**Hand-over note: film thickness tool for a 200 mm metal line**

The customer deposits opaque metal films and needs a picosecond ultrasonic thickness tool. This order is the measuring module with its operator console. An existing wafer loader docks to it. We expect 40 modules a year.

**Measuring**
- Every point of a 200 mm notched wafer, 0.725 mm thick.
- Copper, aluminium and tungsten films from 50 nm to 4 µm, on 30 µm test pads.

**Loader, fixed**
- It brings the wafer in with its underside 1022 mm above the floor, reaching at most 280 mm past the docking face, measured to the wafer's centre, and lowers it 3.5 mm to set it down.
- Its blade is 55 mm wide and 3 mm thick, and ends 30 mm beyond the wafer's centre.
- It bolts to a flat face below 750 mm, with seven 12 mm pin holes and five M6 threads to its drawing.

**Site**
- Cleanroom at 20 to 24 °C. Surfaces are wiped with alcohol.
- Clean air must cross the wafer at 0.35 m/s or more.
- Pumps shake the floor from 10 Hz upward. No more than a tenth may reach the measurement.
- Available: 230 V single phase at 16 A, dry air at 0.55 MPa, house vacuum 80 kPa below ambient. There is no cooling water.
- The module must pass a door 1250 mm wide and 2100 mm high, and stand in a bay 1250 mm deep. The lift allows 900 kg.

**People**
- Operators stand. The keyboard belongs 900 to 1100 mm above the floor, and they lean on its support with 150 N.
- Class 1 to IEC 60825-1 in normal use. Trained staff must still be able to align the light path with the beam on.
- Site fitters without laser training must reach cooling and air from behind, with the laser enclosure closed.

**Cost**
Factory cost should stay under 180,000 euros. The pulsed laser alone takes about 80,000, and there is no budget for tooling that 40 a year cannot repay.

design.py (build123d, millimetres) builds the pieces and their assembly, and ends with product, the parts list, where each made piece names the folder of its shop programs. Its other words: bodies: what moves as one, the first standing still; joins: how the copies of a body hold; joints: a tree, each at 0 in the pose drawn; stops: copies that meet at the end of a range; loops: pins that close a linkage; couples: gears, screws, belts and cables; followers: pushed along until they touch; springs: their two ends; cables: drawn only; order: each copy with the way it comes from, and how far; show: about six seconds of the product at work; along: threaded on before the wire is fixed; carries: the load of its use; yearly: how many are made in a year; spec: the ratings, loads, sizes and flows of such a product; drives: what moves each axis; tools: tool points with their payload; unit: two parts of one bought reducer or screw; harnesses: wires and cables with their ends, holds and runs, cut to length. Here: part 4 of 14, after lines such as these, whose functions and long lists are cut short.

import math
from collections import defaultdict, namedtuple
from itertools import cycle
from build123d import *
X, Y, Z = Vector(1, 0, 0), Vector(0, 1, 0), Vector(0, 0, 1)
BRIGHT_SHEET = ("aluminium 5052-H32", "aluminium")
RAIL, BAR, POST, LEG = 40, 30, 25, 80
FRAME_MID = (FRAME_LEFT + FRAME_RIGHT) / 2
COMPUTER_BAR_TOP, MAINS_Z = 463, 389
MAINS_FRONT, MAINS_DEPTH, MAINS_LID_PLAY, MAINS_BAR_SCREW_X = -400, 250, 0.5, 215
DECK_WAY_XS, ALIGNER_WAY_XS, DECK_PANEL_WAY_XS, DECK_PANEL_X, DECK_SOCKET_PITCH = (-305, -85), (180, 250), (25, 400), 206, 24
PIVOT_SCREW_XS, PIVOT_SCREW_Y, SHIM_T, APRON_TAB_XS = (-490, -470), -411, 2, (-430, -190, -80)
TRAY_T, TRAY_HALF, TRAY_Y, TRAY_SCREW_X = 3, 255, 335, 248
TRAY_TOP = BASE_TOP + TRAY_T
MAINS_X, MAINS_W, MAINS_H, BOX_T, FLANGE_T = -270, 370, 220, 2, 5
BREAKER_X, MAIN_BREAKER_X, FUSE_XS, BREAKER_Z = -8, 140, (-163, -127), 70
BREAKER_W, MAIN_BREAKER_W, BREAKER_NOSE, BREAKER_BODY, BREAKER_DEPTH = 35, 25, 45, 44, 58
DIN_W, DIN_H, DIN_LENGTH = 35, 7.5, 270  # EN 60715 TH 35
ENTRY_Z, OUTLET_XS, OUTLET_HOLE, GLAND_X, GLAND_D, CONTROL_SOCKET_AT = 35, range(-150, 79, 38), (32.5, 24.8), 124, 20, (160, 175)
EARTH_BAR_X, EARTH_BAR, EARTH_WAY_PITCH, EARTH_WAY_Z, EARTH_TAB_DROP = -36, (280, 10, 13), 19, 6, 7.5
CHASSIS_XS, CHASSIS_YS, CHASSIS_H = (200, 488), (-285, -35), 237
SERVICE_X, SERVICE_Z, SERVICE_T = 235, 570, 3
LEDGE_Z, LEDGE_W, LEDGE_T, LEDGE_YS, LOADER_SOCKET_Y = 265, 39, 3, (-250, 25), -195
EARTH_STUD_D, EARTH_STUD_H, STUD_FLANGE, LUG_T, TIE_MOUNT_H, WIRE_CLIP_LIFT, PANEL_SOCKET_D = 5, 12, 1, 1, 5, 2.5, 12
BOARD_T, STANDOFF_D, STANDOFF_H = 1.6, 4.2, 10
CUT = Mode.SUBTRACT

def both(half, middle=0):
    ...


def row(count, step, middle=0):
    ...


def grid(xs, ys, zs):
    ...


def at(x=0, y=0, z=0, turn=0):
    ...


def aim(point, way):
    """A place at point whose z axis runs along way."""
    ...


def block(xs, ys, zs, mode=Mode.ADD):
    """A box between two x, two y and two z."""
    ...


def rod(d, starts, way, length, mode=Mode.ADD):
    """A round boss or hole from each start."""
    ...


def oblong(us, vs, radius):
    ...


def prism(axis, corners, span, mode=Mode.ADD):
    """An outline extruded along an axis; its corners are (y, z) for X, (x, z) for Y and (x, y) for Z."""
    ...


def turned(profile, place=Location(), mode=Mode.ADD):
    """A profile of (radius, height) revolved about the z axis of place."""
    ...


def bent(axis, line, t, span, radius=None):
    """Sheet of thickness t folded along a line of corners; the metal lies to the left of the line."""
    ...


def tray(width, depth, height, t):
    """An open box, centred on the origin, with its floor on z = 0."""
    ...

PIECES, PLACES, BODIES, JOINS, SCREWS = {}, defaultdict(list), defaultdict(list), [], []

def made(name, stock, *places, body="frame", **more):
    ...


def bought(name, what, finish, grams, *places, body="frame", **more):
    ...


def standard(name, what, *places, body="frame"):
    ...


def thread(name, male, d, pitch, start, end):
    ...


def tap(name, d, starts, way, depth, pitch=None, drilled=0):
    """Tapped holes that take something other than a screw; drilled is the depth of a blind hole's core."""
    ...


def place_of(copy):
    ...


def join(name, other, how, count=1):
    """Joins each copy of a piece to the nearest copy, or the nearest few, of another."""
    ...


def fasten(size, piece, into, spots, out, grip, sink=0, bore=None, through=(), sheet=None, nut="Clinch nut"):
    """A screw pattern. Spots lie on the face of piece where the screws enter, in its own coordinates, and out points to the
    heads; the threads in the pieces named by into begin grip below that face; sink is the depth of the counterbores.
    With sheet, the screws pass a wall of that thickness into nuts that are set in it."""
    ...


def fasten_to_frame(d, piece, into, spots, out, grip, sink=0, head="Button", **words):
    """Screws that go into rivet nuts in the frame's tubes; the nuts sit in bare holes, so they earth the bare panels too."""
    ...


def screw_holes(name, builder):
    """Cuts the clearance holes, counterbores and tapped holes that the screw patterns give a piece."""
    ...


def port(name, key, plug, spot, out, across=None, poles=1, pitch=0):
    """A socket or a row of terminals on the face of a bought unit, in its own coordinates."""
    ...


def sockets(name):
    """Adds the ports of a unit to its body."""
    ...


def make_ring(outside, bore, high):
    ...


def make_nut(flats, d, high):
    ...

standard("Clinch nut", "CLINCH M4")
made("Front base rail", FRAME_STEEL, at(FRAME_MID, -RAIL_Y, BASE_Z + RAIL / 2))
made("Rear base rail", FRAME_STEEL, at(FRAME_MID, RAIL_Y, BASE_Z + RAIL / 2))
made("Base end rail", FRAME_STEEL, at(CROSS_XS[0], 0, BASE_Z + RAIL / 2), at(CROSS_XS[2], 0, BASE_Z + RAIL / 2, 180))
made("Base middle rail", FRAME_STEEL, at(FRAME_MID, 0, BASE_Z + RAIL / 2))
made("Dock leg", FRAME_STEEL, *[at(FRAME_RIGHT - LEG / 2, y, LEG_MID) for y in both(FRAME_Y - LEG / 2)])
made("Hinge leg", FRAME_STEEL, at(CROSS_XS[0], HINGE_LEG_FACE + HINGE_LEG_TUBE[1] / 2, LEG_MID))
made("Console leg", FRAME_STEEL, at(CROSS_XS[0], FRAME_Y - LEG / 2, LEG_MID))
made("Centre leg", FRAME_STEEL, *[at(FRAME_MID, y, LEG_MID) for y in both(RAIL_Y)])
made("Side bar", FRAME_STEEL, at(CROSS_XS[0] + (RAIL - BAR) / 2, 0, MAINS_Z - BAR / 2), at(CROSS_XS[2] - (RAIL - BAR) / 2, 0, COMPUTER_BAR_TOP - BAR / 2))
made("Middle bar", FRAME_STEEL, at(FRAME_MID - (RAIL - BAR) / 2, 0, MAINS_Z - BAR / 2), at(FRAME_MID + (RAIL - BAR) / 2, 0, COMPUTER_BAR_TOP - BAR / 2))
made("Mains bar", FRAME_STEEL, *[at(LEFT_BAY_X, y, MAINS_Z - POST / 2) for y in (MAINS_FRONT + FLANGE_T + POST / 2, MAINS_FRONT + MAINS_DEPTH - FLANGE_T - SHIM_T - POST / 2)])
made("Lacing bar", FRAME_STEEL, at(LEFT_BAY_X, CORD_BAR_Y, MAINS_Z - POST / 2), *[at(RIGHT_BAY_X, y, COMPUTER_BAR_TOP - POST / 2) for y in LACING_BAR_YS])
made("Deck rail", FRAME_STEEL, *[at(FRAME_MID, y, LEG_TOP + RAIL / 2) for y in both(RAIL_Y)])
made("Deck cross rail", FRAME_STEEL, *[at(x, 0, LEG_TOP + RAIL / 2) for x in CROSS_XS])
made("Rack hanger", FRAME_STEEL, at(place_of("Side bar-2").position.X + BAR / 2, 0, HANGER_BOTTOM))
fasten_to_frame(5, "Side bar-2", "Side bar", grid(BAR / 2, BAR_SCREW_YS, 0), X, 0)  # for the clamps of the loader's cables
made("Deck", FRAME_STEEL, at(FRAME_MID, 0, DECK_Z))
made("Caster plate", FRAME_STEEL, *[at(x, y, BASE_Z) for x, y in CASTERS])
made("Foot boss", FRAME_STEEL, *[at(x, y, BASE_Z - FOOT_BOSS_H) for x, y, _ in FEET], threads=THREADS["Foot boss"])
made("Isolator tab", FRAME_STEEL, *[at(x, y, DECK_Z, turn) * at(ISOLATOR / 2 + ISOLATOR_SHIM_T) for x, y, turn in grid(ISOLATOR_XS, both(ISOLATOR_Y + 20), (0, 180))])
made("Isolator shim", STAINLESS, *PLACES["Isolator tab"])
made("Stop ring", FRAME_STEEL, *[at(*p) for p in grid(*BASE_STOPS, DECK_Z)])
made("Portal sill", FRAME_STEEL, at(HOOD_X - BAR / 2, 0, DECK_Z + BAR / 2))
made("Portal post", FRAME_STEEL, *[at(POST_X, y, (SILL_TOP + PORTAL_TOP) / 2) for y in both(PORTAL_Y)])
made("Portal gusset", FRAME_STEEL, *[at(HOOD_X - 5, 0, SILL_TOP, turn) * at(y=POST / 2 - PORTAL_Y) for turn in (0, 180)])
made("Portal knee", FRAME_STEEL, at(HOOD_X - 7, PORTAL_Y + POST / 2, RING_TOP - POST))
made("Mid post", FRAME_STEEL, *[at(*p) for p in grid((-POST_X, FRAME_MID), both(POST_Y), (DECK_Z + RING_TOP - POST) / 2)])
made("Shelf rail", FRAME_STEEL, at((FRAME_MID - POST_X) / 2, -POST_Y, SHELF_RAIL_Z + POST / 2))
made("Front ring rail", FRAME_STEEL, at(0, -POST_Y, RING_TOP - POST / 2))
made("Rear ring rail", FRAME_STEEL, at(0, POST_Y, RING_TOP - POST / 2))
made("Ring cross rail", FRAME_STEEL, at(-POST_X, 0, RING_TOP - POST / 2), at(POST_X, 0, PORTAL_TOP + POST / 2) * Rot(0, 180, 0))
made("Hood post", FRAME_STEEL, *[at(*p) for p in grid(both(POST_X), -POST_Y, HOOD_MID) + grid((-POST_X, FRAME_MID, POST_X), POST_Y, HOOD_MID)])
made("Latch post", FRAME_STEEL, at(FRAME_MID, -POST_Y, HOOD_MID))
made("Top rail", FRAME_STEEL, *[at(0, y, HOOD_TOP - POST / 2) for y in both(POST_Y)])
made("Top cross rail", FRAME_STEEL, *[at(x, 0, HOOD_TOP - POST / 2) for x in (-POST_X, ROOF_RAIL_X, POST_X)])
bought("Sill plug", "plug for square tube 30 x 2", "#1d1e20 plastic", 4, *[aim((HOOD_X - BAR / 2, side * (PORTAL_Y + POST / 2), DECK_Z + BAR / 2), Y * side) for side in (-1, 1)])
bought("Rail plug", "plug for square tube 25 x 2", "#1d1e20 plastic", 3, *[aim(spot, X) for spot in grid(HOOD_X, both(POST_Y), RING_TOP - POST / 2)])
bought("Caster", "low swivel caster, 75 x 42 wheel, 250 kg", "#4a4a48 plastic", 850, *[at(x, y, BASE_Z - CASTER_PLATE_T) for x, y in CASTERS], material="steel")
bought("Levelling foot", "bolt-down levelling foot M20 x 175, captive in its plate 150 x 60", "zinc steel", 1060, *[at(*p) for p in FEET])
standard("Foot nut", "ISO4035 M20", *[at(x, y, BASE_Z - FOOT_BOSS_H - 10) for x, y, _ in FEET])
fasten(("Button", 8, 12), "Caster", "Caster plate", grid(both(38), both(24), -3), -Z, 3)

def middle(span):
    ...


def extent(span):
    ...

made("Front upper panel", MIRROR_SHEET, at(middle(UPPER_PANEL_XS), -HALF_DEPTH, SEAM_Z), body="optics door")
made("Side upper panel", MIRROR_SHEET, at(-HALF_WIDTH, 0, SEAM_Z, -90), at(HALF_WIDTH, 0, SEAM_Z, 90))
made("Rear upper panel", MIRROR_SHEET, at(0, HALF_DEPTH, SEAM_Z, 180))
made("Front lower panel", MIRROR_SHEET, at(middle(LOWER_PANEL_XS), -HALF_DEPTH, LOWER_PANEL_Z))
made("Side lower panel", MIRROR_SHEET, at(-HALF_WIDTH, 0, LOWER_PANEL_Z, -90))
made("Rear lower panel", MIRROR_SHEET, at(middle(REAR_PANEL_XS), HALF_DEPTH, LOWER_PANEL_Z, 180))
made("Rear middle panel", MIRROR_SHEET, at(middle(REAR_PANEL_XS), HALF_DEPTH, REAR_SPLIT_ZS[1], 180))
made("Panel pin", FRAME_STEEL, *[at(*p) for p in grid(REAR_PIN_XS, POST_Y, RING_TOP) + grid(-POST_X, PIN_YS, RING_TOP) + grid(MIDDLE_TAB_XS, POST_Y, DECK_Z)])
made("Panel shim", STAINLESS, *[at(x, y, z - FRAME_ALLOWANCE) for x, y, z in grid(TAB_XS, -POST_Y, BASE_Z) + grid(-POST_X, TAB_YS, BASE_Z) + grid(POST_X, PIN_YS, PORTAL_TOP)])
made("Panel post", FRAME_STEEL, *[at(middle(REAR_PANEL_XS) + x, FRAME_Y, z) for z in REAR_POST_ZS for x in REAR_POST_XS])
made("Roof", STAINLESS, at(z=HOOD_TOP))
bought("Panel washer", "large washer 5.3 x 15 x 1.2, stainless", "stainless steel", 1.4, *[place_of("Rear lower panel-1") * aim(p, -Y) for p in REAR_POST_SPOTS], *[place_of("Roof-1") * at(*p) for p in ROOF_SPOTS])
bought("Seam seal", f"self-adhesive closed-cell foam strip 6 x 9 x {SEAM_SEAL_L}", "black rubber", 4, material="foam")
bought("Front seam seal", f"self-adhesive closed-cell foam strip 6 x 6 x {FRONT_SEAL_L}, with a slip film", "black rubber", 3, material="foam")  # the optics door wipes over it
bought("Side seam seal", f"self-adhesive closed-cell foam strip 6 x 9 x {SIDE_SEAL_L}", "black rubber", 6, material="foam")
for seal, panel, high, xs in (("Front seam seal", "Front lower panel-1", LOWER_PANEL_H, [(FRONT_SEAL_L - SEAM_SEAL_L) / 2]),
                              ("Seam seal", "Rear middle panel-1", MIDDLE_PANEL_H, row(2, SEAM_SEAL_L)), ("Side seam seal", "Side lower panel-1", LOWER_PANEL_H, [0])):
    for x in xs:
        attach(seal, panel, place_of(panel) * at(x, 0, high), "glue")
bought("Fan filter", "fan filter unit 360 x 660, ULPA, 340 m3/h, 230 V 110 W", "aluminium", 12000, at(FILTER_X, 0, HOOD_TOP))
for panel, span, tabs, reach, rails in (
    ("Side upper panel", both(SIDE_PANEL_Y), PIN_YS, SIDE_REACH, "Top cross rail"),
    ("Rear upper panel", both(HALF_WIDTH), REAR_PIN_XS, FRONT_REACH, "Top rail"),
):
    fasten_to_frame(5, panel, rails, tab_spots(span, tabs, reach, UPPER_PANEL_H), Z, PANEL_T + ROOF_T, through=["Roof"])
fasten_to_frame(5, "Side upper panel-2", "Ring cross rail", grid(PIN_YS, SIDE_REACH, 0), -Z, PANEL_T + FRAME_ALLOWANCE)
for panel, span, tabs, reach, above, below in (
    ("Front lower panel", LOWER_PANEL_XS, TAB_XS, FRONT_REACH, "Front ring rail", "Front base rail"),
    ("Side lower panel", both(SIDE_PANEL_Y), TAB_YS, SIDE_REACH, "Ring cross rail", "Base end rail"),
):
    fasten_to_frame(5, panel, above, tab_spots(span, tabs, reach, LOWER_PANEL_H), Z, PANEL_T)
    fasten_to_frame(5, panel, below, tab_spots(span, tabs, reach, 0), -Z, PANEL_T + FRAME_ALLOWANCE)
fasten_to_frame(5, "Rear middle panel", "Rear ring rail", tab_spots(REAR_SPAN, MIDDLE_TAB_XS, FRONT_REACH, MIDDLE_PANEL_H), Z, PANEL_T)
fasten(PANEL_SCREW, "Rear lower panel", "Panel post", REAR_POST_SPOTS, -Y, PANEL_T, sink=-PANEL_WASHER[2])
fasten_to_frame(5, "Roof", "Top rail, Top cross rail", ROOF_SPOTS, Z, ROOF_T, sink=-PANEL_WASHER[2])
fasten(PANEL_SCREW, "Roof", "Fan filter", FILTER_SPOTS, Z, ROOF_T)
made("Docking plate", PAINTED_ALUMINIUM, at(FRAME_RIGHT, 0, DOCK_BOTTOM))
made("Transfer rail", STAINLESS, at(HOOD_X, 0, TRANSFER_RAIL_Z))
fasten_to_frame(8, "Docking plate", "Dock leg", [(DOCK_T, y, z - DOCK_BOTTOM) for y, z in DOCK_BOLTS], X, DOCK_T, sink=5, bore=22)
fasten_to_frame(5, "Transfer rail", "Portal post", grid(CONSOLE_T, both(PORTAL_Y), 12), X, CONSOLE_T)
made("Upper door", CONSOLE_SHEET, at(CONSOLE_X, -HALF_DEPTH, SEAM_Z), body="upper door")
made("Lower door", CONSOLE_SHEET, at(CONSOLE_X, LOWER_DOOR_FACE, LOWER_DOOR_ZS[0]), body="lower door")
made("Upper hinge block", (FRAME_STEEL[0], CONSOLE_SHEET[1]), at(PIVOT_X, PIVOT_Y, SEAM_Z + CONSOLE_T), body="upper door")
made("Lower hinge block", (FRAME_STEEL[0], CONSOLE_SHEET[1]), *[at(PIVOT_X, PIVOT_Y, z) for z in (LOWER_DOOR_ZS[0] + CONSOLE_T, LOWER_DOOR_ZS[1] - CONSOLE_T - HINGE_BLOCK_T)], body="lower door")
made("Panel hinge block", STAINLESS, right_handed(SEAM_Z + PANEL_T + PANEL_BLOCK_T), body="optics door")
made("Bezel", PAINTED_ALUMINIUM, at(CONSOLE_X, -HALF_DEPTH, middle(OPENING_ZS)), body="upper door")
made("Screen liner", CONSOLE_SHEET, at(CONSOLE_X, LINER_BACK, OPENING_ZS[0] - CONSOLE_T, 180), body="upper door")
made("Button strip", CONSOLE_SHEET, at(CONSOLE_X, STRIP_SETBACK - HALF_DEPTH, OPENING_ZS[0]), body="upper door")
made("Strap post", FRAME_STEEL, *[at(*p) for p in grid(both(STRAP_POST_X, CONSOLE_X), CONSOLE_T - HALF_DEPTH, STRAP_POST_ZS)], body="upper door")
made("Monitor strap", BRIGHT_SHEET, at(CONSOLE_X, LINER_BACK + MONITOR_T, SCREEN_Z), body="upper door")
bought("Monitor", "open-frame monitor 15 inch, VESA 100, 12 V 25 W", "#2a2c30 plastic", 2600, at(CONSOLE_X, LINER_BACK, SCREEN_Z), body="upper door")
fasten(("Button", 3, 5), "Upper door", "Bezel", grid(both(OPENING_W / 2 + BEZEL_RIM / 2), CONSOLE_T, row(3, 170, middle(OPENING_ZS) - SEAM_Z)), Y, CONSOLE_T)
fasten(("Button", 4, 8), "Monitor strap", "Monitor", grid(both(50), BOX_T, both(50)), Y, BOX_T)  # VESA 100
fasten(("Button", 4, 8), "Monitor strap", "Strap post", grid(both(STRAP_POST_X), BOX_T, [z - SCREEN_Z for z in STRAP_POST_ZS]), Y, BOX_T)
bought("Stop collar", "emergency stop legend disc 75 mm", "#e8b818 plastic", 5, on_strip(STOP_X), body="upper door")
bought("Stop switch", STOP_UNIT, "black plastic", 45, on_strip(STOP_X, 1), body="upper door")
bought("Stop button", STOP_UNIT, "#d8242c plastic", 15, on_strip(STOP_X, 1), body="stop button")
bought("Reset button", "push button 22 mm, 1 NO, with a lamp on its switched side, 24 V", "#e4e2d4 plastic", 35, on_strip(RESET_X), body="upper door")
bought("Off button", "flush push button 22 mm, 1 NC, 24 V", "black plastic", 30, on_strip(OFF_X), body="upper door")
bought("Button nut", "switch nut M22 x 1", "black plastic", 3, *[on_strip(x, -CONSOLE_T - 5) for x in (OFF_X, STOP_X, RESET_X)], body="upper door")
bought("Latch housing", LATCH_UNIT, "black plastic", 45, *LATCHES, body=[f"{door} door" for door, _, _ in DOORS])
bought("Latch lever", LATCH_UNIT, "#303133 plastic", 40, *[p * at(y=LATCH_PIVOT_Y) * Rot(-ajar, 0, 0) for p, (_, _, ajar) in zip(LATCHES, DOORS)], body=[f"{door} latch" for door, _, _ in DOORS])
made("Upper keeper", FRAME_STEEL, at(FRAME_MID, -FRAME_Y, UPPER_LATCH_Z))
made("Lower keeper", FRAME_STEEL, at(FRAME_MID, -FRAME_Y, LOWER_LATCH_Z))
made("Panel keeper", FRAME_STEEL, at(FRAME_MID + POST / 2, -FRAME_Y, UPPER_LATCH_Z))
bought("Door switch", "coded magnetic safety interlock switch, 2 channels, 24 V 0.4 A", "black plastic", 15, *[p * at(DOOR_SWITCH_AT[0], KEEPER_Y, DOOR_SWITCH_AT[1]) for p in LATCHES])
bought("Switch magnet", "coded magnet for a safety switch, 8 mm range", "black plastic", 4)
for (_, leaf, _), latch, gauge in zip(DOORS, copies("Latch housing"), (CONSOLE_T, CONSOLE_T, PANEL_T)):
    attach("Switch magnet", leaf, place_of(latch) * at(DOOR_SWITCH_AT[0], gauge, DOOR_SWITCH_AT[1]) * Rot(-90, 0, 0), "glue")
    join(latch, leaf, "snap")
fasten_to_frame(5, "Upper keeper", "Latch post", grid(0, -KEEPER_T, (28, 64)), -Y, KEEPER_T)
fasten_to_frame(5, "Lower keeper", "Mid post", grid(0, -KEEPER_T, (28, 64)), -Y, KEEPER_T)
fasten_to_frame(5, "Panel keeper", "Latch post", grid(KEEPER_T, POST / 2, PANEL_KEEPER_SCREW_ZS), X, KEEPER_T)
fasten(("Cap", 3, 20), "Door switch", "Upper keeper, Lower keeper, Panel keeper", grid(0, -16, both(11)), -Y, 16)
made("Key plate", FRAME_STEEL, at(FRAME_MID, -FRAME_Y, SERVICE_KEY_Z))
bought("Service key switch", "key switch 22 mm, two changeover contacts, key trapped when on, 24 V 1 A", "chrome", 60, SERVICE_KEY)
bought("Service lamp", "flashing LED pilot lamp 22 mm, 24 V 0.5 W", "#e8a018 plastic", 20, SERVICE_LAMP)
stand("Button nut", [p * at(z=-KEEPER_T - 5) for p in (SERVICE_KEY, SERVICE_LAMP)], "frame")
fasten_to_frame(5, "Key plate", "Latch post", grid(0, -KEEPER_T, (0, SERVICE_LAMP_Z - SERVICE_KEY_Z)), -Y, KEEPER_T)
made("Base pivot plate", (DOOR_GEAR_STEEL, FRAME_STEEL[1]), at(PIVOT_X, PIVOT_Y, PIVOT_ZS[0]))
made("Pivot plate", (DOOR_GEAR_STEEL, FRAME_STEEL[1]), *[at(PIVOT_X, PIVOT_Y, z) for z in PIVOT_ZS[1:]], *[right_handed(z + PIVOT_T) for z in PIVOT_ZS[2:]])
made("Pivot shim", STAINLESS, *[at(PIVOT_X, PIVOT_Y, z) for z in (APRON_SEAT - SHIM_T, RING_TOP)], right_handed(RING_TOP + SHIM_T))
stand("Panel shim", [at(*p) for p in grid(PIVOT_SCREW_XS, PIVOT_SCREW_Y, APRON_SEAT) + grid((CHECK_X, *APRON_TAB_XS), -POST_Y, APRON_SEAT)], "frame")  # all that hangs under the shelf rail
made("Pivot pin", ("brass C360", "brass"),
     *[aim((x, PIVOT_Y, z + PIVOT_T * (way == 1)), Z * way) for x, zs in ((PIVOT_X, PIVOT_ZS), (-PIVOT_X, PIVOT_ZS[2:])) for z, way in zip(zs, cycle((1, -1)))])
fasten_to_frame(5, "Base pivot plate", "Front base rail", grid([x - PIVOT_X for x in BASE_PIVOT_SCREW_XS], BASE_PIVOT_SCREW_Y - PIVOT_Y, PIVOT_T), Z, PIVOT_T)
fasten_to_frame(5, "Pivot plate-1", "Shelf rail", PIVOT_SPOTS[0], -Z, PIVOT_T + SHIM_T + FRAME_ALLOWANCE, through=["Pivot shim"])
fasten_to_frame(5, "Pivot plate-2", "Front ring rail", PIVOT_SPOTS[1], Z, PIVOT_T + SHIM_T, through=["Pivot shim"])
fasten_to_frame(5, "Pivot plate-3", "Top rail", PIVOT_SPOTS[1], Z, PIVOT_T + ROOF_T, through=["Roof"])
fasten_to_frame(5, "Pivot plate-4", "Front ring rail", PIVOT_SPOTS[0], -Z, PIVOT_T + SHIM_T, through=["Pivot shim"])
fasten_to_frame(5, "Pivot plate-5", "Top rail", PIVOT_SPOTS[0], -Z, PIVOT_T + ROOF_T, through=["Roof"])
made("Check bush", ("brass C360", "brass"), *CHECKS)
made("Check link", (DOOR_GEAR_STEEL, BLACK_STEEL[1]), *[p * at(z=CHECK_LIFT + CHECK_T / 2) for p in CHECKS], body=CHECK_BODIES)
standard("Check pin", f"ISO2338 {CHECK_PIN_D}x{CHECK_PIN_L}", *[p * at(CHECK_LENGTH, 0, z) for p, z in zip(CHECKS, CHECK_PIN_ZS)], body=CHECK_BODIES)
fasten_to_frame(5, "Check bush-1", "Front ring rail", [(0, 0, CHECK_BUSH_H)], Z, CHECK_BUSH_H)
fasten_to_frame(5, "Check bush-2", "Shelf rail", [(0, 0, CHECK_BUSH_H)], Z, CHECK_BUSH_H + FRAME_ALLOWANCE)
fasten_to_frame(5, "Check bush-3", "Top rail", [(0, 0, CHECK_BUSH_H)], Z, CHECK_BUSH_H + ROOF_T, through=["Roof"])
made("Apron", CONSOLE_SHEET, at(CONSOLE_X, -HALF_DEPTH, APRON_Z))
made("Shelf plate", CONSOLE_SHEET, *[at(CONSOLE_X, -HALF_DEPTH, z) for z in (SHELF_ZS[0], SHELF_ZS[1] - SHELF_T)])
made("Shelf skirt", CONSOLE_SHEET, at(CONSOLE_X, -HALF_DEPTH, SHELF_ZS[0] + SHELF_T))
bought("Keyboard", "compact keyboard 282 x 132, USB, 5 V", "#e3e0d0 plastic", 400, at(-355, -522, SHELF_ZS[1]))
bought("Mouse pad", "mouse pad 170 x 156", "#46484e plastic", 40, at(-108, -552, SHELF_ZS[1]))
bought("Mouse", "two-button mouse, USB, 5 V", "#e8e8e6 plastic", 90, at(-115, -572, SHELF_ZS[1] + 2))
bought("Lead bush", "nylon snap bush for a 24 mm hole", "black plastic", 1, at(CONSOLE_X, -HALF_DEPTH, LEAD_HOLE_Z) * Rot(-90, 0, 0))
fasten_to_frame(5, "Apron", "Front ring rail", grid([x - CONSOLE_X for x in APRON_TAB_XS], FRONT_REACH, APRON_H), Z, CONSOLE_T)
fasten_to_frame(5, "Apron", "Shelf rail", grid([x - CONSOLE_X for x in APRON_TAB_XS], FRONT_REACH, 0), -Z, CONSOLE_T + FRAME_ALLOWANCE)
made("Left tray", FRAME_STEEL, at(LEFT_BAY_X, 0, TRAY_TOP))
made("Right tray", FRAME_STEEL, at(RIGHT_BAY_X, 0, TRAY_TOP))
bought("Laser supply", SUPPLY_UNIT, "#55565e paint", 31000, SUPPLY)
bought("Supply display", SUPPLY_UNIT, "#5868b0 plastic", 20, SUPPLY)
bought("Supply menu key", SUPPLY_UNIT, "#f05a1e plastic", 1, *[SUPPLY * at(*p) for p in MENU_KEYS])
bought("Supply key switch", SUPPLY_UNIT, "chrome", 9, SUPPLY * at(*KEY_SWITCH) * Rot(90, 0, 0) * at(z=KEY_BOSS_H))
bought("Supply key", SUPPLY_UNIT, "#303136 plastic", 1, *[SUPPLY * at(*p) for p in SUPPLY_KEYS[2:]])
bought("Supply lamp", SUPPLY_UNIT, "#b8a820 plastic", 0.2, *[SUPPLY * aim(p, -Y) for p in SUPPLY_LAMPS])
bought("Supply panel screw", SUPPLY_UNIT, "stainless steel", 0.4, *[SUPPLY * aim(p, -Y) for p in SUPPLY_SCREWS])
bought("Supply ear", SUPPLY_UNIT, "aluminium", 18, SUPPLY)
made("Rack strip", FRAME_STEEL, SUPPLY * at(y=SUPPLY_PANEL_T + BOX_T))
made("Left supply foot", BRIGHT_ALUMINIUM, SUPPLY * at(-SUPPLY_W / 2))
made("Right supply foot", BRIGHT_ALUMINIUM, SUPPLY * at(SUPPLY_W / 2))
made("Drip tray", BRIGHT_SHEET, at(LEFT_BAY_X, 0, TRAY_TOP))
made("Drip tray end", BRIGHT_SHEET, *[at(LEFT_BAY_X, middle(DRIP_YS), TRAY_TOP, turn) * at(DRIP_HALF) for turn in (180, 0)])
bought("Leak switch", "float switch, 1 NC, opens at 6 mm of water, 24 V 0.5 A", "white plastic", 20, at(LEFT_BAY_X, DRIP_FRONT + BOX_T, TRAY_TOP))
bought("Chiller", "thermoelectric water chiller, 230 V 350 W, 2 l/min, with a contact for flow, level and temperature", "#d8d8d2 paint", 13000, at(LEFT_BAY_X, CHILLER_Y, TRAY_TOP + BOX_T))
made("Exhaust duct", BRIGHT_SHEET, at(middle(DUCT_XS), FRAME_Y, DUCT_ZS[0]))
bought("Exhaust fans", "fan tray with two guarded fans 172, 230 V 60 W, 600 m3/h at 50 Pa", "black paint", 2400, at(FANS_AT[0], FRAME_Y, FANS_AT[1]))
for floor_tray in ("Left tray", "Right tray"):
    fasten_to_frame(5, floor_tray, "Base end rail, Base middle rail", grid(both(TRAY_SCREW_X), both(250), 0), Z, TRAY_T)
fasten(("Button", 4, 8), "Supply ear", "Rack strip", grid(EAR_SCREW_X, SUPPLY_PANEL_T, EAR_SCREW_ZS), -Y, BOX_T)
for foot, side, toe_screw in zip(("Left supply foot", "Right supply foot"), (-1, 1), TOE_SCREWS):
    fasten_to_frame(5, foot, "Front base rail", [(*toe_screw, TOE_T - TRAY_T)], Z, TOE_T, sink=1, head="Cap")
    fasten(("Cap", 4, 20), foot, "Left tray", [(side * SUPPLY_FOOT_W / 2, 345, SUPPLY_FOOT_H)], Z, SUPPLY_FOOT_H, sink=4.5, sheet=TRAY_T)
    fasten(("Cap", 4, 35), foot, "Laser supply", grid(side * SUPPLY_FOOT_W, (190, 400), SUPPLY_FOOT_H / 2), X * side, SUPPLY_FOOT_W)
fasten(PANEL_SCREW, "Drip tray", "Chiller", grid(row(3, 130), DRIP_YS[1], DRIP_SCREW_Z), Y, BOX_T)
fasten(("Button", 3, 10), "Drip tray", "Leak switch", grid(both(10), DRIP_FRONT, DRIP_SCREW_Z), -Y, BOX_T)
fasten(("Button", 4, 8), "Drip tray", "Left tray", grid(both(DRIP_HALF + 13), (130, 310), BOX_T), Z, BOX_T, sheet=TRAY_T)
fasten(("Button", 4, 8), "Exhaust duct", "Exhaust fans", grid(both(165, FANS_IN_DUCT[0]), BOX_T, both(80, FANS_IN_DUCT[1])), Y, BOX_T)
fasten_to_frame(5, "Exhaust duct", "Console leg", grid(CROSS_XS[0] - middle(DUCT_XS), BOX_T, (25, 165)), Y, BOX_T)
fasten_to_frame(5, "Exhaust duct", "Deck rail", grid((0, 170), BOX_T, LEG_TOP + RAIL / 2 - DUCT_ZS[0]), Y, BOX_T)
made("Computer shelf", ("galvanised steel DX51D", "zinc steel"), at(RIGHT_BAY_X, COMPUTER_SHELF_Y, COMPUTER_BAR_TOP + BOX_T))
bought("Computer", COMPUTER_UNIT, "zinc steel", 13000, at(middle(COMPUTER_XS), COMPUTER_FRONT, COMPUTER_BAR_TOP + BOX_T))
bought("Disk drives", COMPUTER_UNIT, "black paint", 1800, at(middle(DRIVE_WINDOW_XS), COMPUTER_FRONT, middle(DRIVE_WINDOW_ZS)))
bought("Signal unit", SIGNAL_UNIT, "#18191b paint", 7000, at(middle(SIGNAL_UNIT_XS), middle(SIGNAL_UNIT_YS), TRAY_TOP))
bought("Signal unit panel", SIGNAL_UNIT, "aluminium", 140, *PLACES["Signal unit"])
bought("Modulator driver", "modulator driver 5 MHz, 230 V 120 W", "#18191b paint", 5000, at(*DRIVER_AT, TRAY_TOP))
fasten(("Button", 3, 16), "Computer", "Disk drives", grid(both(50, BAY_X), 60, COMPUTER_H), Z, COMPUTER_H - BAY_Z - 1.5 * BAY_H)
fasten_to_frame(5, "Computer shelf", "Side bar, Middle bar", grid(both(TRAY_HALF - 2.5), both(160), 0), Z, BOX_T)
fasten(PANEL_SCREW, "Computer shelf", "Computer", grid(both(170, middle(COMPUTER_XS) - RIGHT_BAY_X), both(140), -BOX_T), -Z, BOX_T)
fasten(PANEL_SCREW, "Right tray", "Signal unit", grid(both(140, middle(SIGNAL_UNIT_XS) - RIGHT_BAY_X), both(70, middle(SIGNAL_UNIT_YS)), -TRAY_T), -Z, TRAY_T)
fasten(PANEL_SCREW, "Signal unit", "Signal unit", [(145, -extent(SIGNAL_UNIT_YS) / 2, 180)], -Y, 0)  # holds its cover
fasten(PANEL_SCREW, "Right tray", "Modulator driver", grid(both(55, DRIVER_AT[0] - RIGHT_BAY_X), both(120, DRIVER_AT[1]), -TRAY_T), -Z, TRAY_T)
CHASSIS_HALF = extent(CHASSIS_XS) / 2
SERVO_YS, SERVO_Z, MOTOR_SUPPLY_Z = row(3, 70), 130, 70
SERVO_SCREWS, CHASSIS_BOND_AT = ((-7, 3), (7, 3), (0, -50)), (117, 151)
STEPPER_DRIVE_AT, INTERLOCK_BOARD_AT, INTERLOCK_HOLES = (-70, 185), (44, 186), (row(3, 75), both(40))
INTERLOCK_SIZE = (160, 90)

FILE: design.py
# The interlock board's sockets: their places, and their nets from pin 1 on
INTERLOCK_SOCKETS = {
    "J1": ((22, 33), "+24V 0V RUN COIL"),  # mains box
    "J2": ((-20, 33), "DRY 24F RUN COIL 0V GUARD1"),  # buttons
    "J3": ((-42, 34), "GUARD4 DOOR_A WATCH4 DOOR_B GUARD1 GUARD2 0V WATCH2"),  # upper and lower door switches, two channels each
    "J4": ((-18, -33), "STO_A STO_B 0V"),  # drives
    "J5": ((50, -20), "24F 0V GUARDED RAISE LOWER VACUUM HELD AIR"),  # valve manifold
    "J6": ((49, 0), "GUARD5 SAFE_A WATCH5 SAFE_B SHUTTER+ SHUTTER- 24F SHUT 24F LAMP 24F UP DOWN SUMP_DRY 24F CLEAR"),  # cover and lid switches, shutter, lamp, gate switches, sump, wafer sensor
    "J7": ((48, 20), "DO_SHUTTER DO_LAMP DO_RAISE DO_LOWER DO_VACUUM DI_STO_A DI_STO_B DI_SHUT DI_COOLED DI_HELD DI_AIR DI_UP DI_DOWN 0V 24F"),  # computer
    "J8": ((-42, -33), "GUARD2 GUARD3 WATCH2 WATCH3 CLEAR ARM_HOME"),  # loops through the docked loader's guards, and the contact of its withdrawn arm
    "J9": ((46, -33), "LASER_1 LASER_2 ALLOWED COOLED SUMP_DRY DRY"),  # the laser's remote interlock, the chiller's contact, the drip tray's leak switch
    "J10": ((-63, 27), "GUARD3 GUARD4 WATCH3 WATCH4 ALIGN_A ALIGN_B DOOR_A GUARD5 DOOR_B WATCH5"),  # service key, and the switch of the optics door
}


def make_drive_chassis():
    with BuildPart() as chassis:
        bent("Y", [(-CHASSIS_HALF, CHASSIS_H), (-CHASSIS_HALF, 0), (CHASSIS_HALF, 0), (CHASSIS_HALF, CHASSIS_H)], BOX_T, both(extent(CHASSIS_YS) / 2))
        rod(STANDOFF_D, [(-CHASSIS_HALF, INTERLOCK_BOARD_AT[0] + u, INTERLOCK_BOARD_AT[1] + v) for u, v, _ in grid(*INTERLOCK_HOLES, 0)], X, BOX_T, CUT)
        screw_holes("Drive chassis", chassis)
    return chassis.part


def make_wall_unit(name, width, height, depth):
    """A cased unit on a wall, which is its x = 0."""
    with BuildPart() as unit:
        block((0, depth), both(width / 2), both(height / 2))
        sockets(name)
        screw_holes(name, unit)
    return unit.part


def make_servo_drive():
    return make_wall_unit("Servo drive", 32, 130, 90)


def make_stepper_drive():
    return make_wall_unit("Stepper drive", 56, 86, 24)


def make_motor_supply():
    return make_wall_unit("Motor supply", 215, 115, 50)


def make_interlock_board():
    with BuildPart() as board:
        prism("Z", oblong(*[both(size / 2) for size in INTERLOCK_SIZE], 2), (0, BOARD_T))
        screw_holes("Interlock board", board)
    return board.part


def make_board_standoff():
    return make_ring(STANDOFF_D, 3, STANDOFF_H)


def make_loader_ledge():
    """Carries the loader's flat cable and socket along the outside of the drive chassis."""
    with BuildPart() as ledge:
        bent("Y", [(LEDGE_W, 0), (0, 0), (0, -28)], LEDGE_T, LEDGE_YS)
        screw_holes("Loader ledge", ledge)
    return ledge.part


def make_loader_socket():
    with BuildPart() as module:
        prism("Z", oblong(both(19), both(38), 1), (0, 10))
        sockets("Loader socket")
        screw_holes("Loader socket", module)
    return module.part


LEDGE_X = CHASSIS_XS[1] + 21
CHASSIS = at(middle(CHASSIS_XS), middle(CHASSIS_YS), TRAY_TOP)
INTERLOCK_BOARD = CHASSIS * at(STANDOFF_H - CHASSIS_HALF, *INTERLOCK_BOARD_AT) * Plane.YZ.location
made("Drive chassis", BRIGHT_SHEET, CHASSIS)
bought("Servo drive", "servo drive 48 V 3 A with safe torque off", "#2c3440 paint", 400, *[CHASSIS * at(CHASSIS_HALF - BOX_T, y, SERVO_Z, 180) for y in SERVO_YS])
bought("Stepper drive", "microstepping drive 48 V 1 A", "#2c3440 paint", 120, CHASSIS * at(BOX_T - CHASSIS_HALF, *STEPPER_DRIVE_AT))
bought("Motor supply", "enclosed power supply with C14 inlet, 230 V to 48 V, 320 W", "aluminium", 1000, CHASSIS * at(BOX_T - CHASSIS_HALF, 0, MOTOR_SUPPLY_Z))
made("Interlock board", ("FR4", "green plastic"), INTERLOCK_BOARD)
standard("Board standoff", f"STANDOFF M3x{STANDOFF_H}", *[INTERLOCK_BOARD * at(*p) for p in grid(*INTERLOCK_HOLES, -STANDOFF_H)])
made("Loader ledge", BRIGHT_SHEET, at(CHASSIS_XS[1], 0, LEDGE_Z))
bought("Loader socket", "interface module, D-sub 25 to flat cable, with interlock lead, 24 V", "black plastic", 40, at(LEDGE_X + 1, LOADER_SOCKET_Y, LEDGE_Z))
port("Servo drive", "encoder", "D-sub 9", (90, 0, 40), X, Z)
port("Servo drive", "motor", "pluggable 5.08 4", (90, 0, 0), X, Z)
port("Servo drive", "supply", "pluggable 5.08 6", (90, 0, -40), X, Z)
port("Servo drive", "bus in", "RJ45", (70, 0, 65), Z, X)
port("Servo drive", "bus out", "RJ45", (35, 0, 65), Z, X)
port("Stepper drive", "motor", "pluggable 3.81 6", (24, 12, 18), X, Z)
port("Stepper drive", "supply", "pluggable 3.81 6", (24, -15, -22), X, Z)
port("Stepper drive", "bus in", "RJ45", (12, -15, 43), Z, Y)
port("Motor supply", "mains", "C13", (30, 107.5, 20), Y, Z)
port("Motor supply", "output", "ferrule", (50, 85, -20), X, Y, 2, 9.5)
port("Loader socket", "loader", "D-sub 25", (0, 0, 10), Z, Y)
port("Loader socket", "computer", "IDC 26", (0, 38, 5), Y, X)
port("Loader socket", "loop", "lead", (-10, -38, 5), -Y)
join("Board standoff", "Drive chassis", "press")
fasten(("Button", 4, 8), "Loader ledge", "Drive chassis", grid(LEDGE_T, (-195, -55), -18), X, LEDGE_T, sheet=BOX_T)
fasten(("Button", 3, 16), "Loader socket", "Loader ledge", grid(0, both(31), 10), Z, 10)
fasten(("Button", 4, 8), "Drive chassis", "Right tray", grid((-50, 10), both(100), BOX_T), Z, BOX_T, sheet=TRAY_T)
fasten(("Button", 4, 8), "Drive chassis", "Servo drive", [(CHASSIS_HALF, y + across, SERVO_Z + up) for y in SERVO_YS for across, up in SERVO_SCREWS], X, BOX_T)
fasten(("Button", 4, 8), "Drive chassis", "Drive chassis", [(CHASSIS_HALF, *CHASSIS_BOND_AT)], X, 0, sheet=BOX_T)  # for the loader's bonding strap
fasten(("Button", 4, 8), "Drive chassis", "Stepper drive", grid(-CHASSIS_HALF, STEPPER_DRIVE_AT[0], both(36, STEPPER_DRIVE_AT[1])), -X, BOX_T)
fasten(("Button", 4, 8), "Drive chassis", "Motor supply", grid(-CHASSIS_HALF, both(75), both(25, MOTOR_SUPPLY_Z)), -X, BOX_T)
fasten(("Button", 3, 6), "Interlock board", "Board standoff", grid(*INTERLOCK_HOLES, BOARD_T), Z, BOARD_T)


# ======================================================================== Mains box and service panel

MAINS_FACE = -MAINS_DEPTH / 2
BREAKER_RAIL_X, BREAKER_RAIL_Y = 40, MAINS_FACE + BOX_T + 1 + BREAKER_BODY
BREAKER_WINDOWS = ((BREAKER_X, 4 * BREAKER_W), (MAIN_BREAKER_X, MAIN_BREAKER_W))
OUTLET_RISE = 33  # of the second row, which feeds the fans
OUTLETS = [(x, ENTRY_Z) for x in OUTLET_XS] + [(x, ENTRY_Z + OUTLET_RISE) for x in OUTLET_XS[:2]]
BOX_STUDS, BREAKER_H, TERMINAL_PITCH = ((160, 110), (165, 65)), 82, 8
# Units on the rear rail: width, height, depth
RAIL_UNITS = {"Contactor": (45, 78, 86), "Control supply": (40, 90, 100), "Mains filter": (45, 90, 75), "Terminal": (3 * TERMINAL_PITCH, 54, 50), "Earth terminal": (TERMINAL_PITCH, 54, 50)}


def make_mains_box():
    """Floor, front and back are one channel; the ends are welded in."""
    back = (-MAINS_FACE - BOX_T, -MAINS_FACE)
    with BuildPart() as box:
        bent("X", [(MAINS_FACE, MAINS_H), (MAINS_FACE, 0), (-MAINS_FACE, 0), (-MAINS_FACE, MAINS_H - 18)], BOX_T, both(MAINS_W / 2))  # the back ends under the lid's rim
        for x, width in BREAKER_WINDOWS:
            prism("Y", oblong(both(width / 2 + 3, x), both(BREAKER_H / 2 - 2, BREAKER_Z), 2), (MAINS_FACE, MAINS_FACE + BOX_T), CUT)  # it bares the terminal screws
            for edge in both(width / 2 + 2, x):  # ears for the plate's middle screws
                block(both(1.5, edge), (MAINS_FACE, MAINS_FACE + BOX_T), both(6, BREAKER_Z))
        rod(16, grid(FUSE_XS, MAINS_FACE, BREAKER_Z), Y, BOX_T, CUT)
        for x, z in OUTLETS:
            prism("Y", oblong(both(OUTLET_HOLE[0] / 2, x), both(OUTLET_HOLE[1] / 2, z), 1), back, CUT)
        for d, (x, z) in ((GLAND_D + 0.4, (GLAND_X, ENTRY_Z)), (PANEL_SOCKET_D + 0.3, CONTROL_SOCKET_AT), *[(EARTH_STUD_D, spot) for spot in BOX_STUDS]):
            rod(d, (x, back[0], z), Y, BOX_T, CUT)
        screw_holes("Mains box", box)
    return box.part

def make_mains_end():
    inside = MAINS_DEPTH / 2 - BOX_T
    with BuildPart() as wall:
        prism("X", [(-inside, MAINS_H), (-inside, BOX_T, BOX_T), (inside, BOX_T, BOX_T), (inside, MAINS_H)], (-BOX_T, 0))
        screw_holes("Mains end", wall)
    return wall.part


def make_mains_lid():
    with BuildPart() as lid:
        tray(MAINS_W + 2 * (BOX_T + MAINS_LID_PLAY), MAINS_DEPTH + 2 * (BOX_T + MAINS_LID_PLAY), 26, BOX_T)
        screw_holes("Mains lid", lid)
    return lid.part


def make_mains_flange():
    with BuildPart() as flange:
        prism("Y", oblong(both(MAINS_W / 2 - 6), (-POST, 0), 1), (0, FLANGE_T))
        screw_holes("Mains flange", flange)
    return flange.part


def make_mains_shim():
    """Fills the play between the rear flange and its bar."""
    with BuildPart() as shim:
        prism("Y", oblong(both(MAINS_W / 2 - 6), (1 - POST, -1), 1), (FLANGE_T, FLANGE_T + SHIM_T))
        screw_holes("Mains shim", shim)
    return shim.part


def make_window_plate(name, width, window):
    with BuildPart() as plate:
        prism("Y", oblong(both(width / 2), both(56), 2), (-BOX_T, 0))
        block(both(window / 2 + 0.5), (-BOX_T, 0), both(BREAKER_NOSE / 2 + 0.5), CUT)
        screw_holes(name, plate)
    return plate.part


def make_breaker_plate():
    return make_window_plate("Breaker plate", 158, 4 * BREAKER_W)


def make_main_breaker_plate():
    return make_window_plate("Main breaker plate", 50, MAIN_BREAKER_W)


def make_rail_bracket():
    with BuildPart() as bracket:
        bent("X", [(0, BREAKER_Z + 25), (0, 0), (30, 0)], BOX_T, both(DIN_LENGTH / 2))
        for x, width in BREAKER_WINDOWS:  # the wires from under the breakers pass through
            prism("Y", oblong(both(width / 2 + 3, x - BREAKER_RAIL_X), (10, 40), 5), (0, BOX_T), CUT)
        screw_holes("Rail bracket", bracket)
    return bracket.part


def make_din_rail():
    """The lips' front lies in y = 0."""
    with BuildPart() as rail:
        block(both(DIN_LENGTH / 2), (0, 1), both(DIN_W / 2))
        block(both(DIN_LENGTH / 2), (0, DIN_H), both(13.5))
        block(both(DIN_LENGTH / 2), (0, DIN_H - 1), both(12.5), CUT)
        screw_holes("DIN rail", rail)
    return rail.part


def rail_case(width, height, depth):
    """A case that clips over the lips of the rail."""
    block(both(width / 2 - 0.05), (-depth, 0), both(height / 2))
    for side in (1, -1):
        prism("X", [(y, side * (DIN_W / 2 + z)) for y, z in ((0, 0), (1, 0), (1, -0.6), (4, 0.5), (4, 2), (0, 2))], both(width / 2 - 0.05))


def make_circuit_breaker(name, width):
    with BuildPart() as breaker:
        rail_case(width, BREAKER_H, BREAKER_BODY)
        block(both(width / 2 - 0.05), (-BREAKER_DEPTH, 0), both(BREAKER_NOSE / 2))
        for z in row(2, 3, 4 - BREAKER_NOSE / 2):  # grooves under the toggle
            block(both(width / 2), (-BREAKER_DEPTH, 0.6 - BREAKER_DEPTH), both(0.5, z), CUT)
        sockets(name)
    return breaker.part


def make_breaker_toggle(width=BREAKER_W):
    """A bar ties the levers of both poles; the origin lies on the breaker's nose."""
    with BuildPart() as toggle:
        block(both(width / 2 - 2), (-10, -5), (-3, 4))
        for x in both(width / 4):
            prism("X", [(0, -12), (0, 2), (-7, 3), (-7, -2)], both(3, x))
    return toggle.part


def make_main_breaker_toggle():
    return make_breaker_toggle(MAIN_BREAKER_W)


def make_breaker():
    return make_circuit_breaker("Breaker", BREAKER_W)


def make_main_breaker():
    return make_circuit_breaker("Main breaker", MAIN_BREAKER_W)


def make_rail_unit(name):
    width, height, depth = RAIL_UNITS[name]
    with BuildPart() as unit:
        rail_case(width, height, depth)
        for side in (1, -1):
            block(both(width / 2), (-depth, -0.7 * depth), (side * height / 2, side * height / 3), CUT)
        sockets(name)
    return unit.part


def make_contactor():
    return make_rail_unit("Contactor")


def make_control_supply():
    return make_rail_unit("Control supply")


def make_mains_filter():
    return make_rail_unit("Mains filter")


def make_terminal():
    return make_rail_unit("Terminal")


def make_earth_terminal():
    return make_rail_unit("Earth terminal")


def make_fuse_holder():
    with BuildPart() as holder:
        turned([(0, -40), (6, -40), (6, -12), (8.4, -BOX_T), (7.9, -BOX_T), (7.9, 0), (11, 0), (11, 3), (9, 3), (9, 12, 1), (0, 12)])
        sockets("Fuse holder")
    return holder.part


def make_outlet():
    """IEC 60320 sheet F; the panel's outer face is its z = 0."""
    half_w, half_h = (size / 2 - 0.1 for size in OUTLET_HOLE)
    with BuildPart() as outlet:
        prism("Z", oblong(both(half_w + 1.5), both(half_h + 1.5), 2), (0, 2))
        prism("Z", oblong(both(half_w), both(half_h), 1), (-20, 0))
        for side in (1, -1):  # snap barbs
            prism("X", [(side * (half_h - 1), -BOX_T), (side * (half_h + 0.6), -BOX_T), (side * (half_h - 1), -12)], both(8))
        for x, y in ((-7, -2), (7, -2), (0, 2)):
            block(both(1.2, x), both(2.4, y), (-15, 2), CUT)
        for x, y in ((-8, 0), (8, 0), (0, EARTH_TAB_DROP)):
            block(both(0.4, x), both(3.15, y), (-22, -20))
    return outlet.part


EARTH_BAR_SCREW_XS = both(5 * EARTH_WAY_PITCH)
# In the box's x: a way before each outlet of the first row, one beside each of the second, and the feed's
EARTH_WAY_XS = [*OUTLET_XS, OUTLET_XS[0] - EARTH_WAY_PITCH, OUTLET_XS[1] + EARTH_WAY_PITCH, OUTLET_XS[-1] + EARTH_WAY_PITCH]


def make_earth_bar():
    length, width, height = EARTH_BAR
    ways = [x for x in row(15, EARTH_WAY_PITCH) if x not in EARTH_BAR_SCREW_XS]
    with BuildPart() as bar:
        block(both(length / 2), both(width / 2), (0, height))
        rod(6, grid(ways, 0, height), Z, 3)
        for x in ways:
            block(both(0.5, x), both(3), (height + 2, height + 3), CUT)
        sockets("Earth bar")
        screw_holes("Earth bar", bar)
    return bar.part


def make_feed_gland():
    with BuildPart() as gland:
        turned([(0, -9), (GLAND_D / 2, -9), (GLAND_D / 2, 0), (11.5, 0), (11.5, 24, 5), (0, 24)])
        add(make_nut(24, GLAND_D, 4))
        rod(FEED.d, (0, 0, -9), Z, 33, CUT)
    return gland.part


def make_gland_nut():
    return make_nut(26, GLAND_D, 5)


def make_panel_socket(name="Panel socket"):
    """A hexagon on the panel's face, which is z = 0, and a threaded neck through it."""
    with BuildPart() as socket:
        add(make_nut(15, PANEL_SOCKET_D, 3))
        rod(PANEL_SOCKET_D, (0, 0, -8), Z, 11)
        sockets(name)
    return socket.part


def make_motor_socket():
    return make_panel_socket("Motor socket")


def make_focus_socket():
    return make_panel_socket("Focus socket")


def make_guard_socket():
    return make_panel_socket("Guard socket")


def make_coax_socket():
    return make_panel_socket("Coax socket")


def make_control_socket():
    return make_panel_socket("Control socket")


def make_socket_nut():
    return make_nut(15, PANEL_SOCKET_D, 3)


def panel_socket(name, what, sheet, *places):
    bought(name, what, "nickel", 20, *places)
    thread(name, True, PANEL_SOCKET_D, 1, (0, 0, 0), (0, 0, -8))
    bought("Socket nut", "panel nut M12 x 1", "nickel", 2, *[place * at(z=-sheet - 3) for place in places])
    thread("Socket nut", False, PANEL_SOCKET_D, 1, (0, 0, 0), (0, 0, 3))


def on_box(x, z, inward=0):
    """A place on the back of the mains box, looking out."""
    return MAINS * at(x, -MAINS_FACE - inward, z) * Rot(-90, 0, 0)


MAINS = at(MAINS_X, MAINS_FRONT - MAINS_FACE, MAINS_Z)
FRONT_DIN = MAINS * at(0, BREAKER_RAIL_Y, BREAKER_Z)
REAR_DIN = MAINS * at(0, -MAINS_FACE - BOX_T - DIN_H, 130)
made("Mains box", BRIGHT_SHEET, MAINS)
made("Mains end", BRIGHT_SHEET, *[MAINS * at(turn=turn) * at(MAINS_W / 2) for turn in (180, 0)])
made("Mains lid", BRIGHT_SHEET, MAINS * at(z=MAINS_H + 2 * BOX_T) * Rot(180, 0, 0))
made("Mains flange", BRIGHT_SHEET, *[MAINS * at(turn=turn) * at(y=MAINS_FACE) for turn in (0, 180)])
made("Mains shim", BRIGHT_SHEET, place_of("Mains flange-2"))
made("Breaker plate", BRIGHT_SHEET, MAINS * at(BREAKER_X, MAINS_FACE, BREAKER_Z))
made("Main breaker plate", BRIGHT_SHEET, MAINS * at(MAIN_BREAKER_X, MAINS_FACE, BREAKER_Z))
made("Rail bracket", BRIGHT_SHEET, MAINS * at(BREAKER_RAIL_X, BREAKER_RAIL_Y + DIN_H, BOX_T))
bought("DIN rail", "top-hat rail 35 x 7.5 x 270", "zinc steel", 90, FRONT_DIN * at(BREAKER_RAIL_X), REAR_DIN)
BREAKER_UNIT, MAIN_BREAKER_UNIT = "circuit breaker, 2 poles, C10, 230 V", "circuit breaker, 2 poles, D16, 230 V"
bought("Breaker", BREAKER_UNIT, "#c8c8c4 plastic", 220, *[FRONT_DIN * at(x) for x in row(4, BREAKER_W, BREAKER_X)])
bought("Main breaker", MAIN_BREAKER_UNIT, "#e4e4e0 plastic", 200, FRONT_DIN * at(MAIN_BREAKER_X))

bought("Breaker toggle", BREAKER_UNIT, "black plastic", 2, *[p * at(y=-BREAKER_DEPTH) for p in PLACES["Breaker"]])
bought("Main breaker toggle", MAIN_BREAKER_UNIT, "black plastic", 2, place_of("Main breaker-1") * at(y=-BREAKER_DEPTH))
bought("Contactor", "contactor 25 A 230 V with a holding contact, coil 24 V 4 W", "#8a8d90 plastic", 380, REAR_DIN * at(-10))
bought("Control supply", "rail power supply 230 V to 24 V, 60 W, class II", "#8a8d90 plastic", 330, REAR_DIN * at(-80))
bought("Mains filter", "rail mains filter 230 V 16 A", "#8a8d90 plastic", 400, REAR_DIN * at(50))
bought("Terminal", "rail terminal block 6 mm2 for PE, N and L, PE bonded through its foot", "#a0a0a0 plastic", 55, REAR_DIN * at(GLAND_X))
bought("Earth terminal", "rail earth terminal 6 mm2, bonded through its foot", "#7fb030 plastic", 25, REAR_DIN * at(GLAND_X - 2 * TERMINAL_PITCH))
bought("Earth bar", "tinned brass earth bar, 13 screw terminals of 6 mm2", "nickel", 290, MAINS * at(EARTH_BAR_X, 0, BOX_T))
bought("Fuse holder", "snap-in fuse holder with slow fuse 2 A 250 V", "black plastic", 15, *[MAINS * aim((x, MAINS_FACE, BREAKER_Z), -Y) for x in FUSE_XS])
bought("Outlet", "snap-in appliance outlet IEC 60320 F, 250 V 10 A", "black plastic", 12, *[on_box(x, z) for x, z in OUTLETS])
bought("Feed gland", "cable gland M20 x 1.5, 6 to 12 mm", "#8a8d90 plastic", 12, on_box(GLAND_X, ENTRY_Z))
bought("Gland nut", "gland nut M20 x 1.5", "#8a8d90 plastic", 2, on_box(GLAND_X, ENTRY_Z, BOX_T + 5))
thread("Feed gland", True, GLAND_D, 1.5, (0, 0, 0), (0, 0, -9))
thread("Gland nut", False, GLAND_D, 1.5, (0, 0, 0), (0, 0, 5))
panel_socket("Control socket", "panel socket M12, 4 poles, solder cups", BOX_T, on_box(*CONTROL_SOCKET_AT))
for unit, width in (("Breaker", BREAKER_W), ("Main breaker", MAIN_BREAKER_W)):
    for key, side in (("top", 1), ("bottom", -1)):
        port(unit, key, "ferrule", (0, -BREAKER_BODY / 2, side * BREAKER_H / 2), Z * side, X, 2, width / 2)
for unit, poles in (("Contactor", 2), ("Control supply", 2), ("Mains filter", 3), ("Terminal", 3), ("Earth terminal", 1)):
    width, height, depth = RAIL_UNITS[unit]
    for key, side in (("top", 1), ("bottom", -1)):
        port(unit, key, "ferrule", (0, -0.85 * depth, side * height / 3), Z * side, X, poles, TERMINAL_PITCH)
port("Contactor", "coil", "ferrule", (0, -35, RAIL_UNITS["Contactor"][1] / 2), Z, X, 3, TERMINAL_PITCH)  # A2, A1 with 14, and 13
port("Fuse holder", "line", "spade 6.3", (0, 3.5, -40), -Z, Y)
port("Fuse holder", "load", "spade 6.3", (0, -3.5, -40), -Z, Y)
port("Outlet", "tabs", "spade 6.3", (0, 0, -20), -Z, X, 2, 16)
port("Outlet", "earth", "spade 6.3", (0, EARTH_TAB_DROP, -20), -Z, X)
for number, x in enumerate(EARTH_WAY_XS, 1):
    port("Earth bar", f"way {number}", "ferrule", (x - EARTH_BAR_X, EARTH_BAR[1] / 2, EARTH_WAY_Z), Y, X)
port("Outlet", "mains", "C13", (0, 0, 2), Z, X)
port("Control socket", "outer", "M12 4", (0, 0, 3), Z)
port("Control socket", "inner", "solder", (0, 0, -8), -Z, X, 4, 2.5)
join("Mains end", "Mains box", "weld")  # TIG
join("Outlet", "Mains box", "snap")
join("Mains flange", "Mains box", "weld")  # TIG stitches
join("Fuse holder", "Mains box", "snap")
for unit in ("Breaker", "Main breaker"):
    join(unit, "DIN rail-1", "snap")
for unit in RAIL_UNITS:
    join(unit, "DIN rail-2", "snap")
for flange, packing in (("Mains flange-1", []), ("Mains flange-2", ["Mains shim"])):
    fasten_to_frame(4, flange, "Mains bar", grid(row(3, 170), 0, -POST / 2), -Y, FLANGE_T + SHIM_T * len(packing), head="Cap", through=packing)
fasten_to_frame(5, "Mains bar-1", "Mains bar", grid(both(MAINS_BAR_SCREW_X), 0, POST / 2), Z, 0)  # they take the shipping strap
fasten(("Button", 4, 8), "Breaker plate", "Mains box", grid(both(71), -BOX_T, both(46)), -Y, BOX_T, sheet=BOX_T)
fasten(("Button", 4, 8), "Main breaker plate", "Mains box", grid(both(19), -BOX_T, both(46)), -Y, BOX_T, sheet=BOX_T)
for plate, half in (("Breaker plate", 74.5), ("Main breaker plate", 19)):
    fasten(("Button", 3, 6), plate, "Mains box", grid(both(half), -BOX_T, 0), -Y, BOX_T)
fasten(("Button", 4, 6), "Mains box", "Mains box", [(-92, MAINS_FACE, BREAKER_Z)], -Y, 0)  # it closes a spare hole
fasten(("Button", 4, 8), "Rail bracket", "Mains box", grid(both(122), 20, BOX_T), Z, BOX_T, sheet=BOX_T)
fasten(("Cap", 4, 20), "Earth bar", "Mains box", grid(EARTH_BAR_SCREW_XS, 0, EARTH_BAR[2]), Z, EARTH_BAR[2], sheet=BOX_T)
fasten(("Button", 4, 8), "DIN rail-1", "Rail bracket", grid(both(125), DIN_H - 1, 0), -Y, 1, sheet=BOX_T)
fasten(("Button", 4, 8), "DIN rail-2", "Mains box", grid((-120, 88), DIN_H - 1, 0), -Y, 1, sheet=BOX_T)
for side in (1, -1):
    fasten(("Button", 4, 8), "Mains lid", "Mains end", grid(side * (MAINS_W / 2 + BOX_T + MAINS_LID_PLAY), both(90), 17), X * side, BOX_T + MAINS_LID_PLAY, sheet=BOX_T)

BULKHEAD_XS, BULKHEAD_Z, REGULATOR_X, MANIFOLD_X, INLET_X = (165, 125), -50, 70, -50, -140  # air, then vacuum
DECK_SOCKET_XS = row(12, -DECK_SOCKET_PITCH)


def make_service_panel():
    with BuildPart() as panel:
        prism("Y", oblong(both(SERVICE_X - FRAME_MID + 10), both(90), 4), (0, SERVICE_T))
        tap("Service panel", 12, grid(BULKHEAD_XS, 0, BULKHEAD_Z), Y, SERVICE_T, 1)
        rod(42, (REGULATOR_X, 0, 0), Y, SERVICE_T, CUT)
        prism("Y", oblong(both(16, INLET_X), both(12.5), 1), (0, SERVICE_T), CUT)  # IEC 60320 C20
        screw_holes("Service panel", panel)
    return panel.part
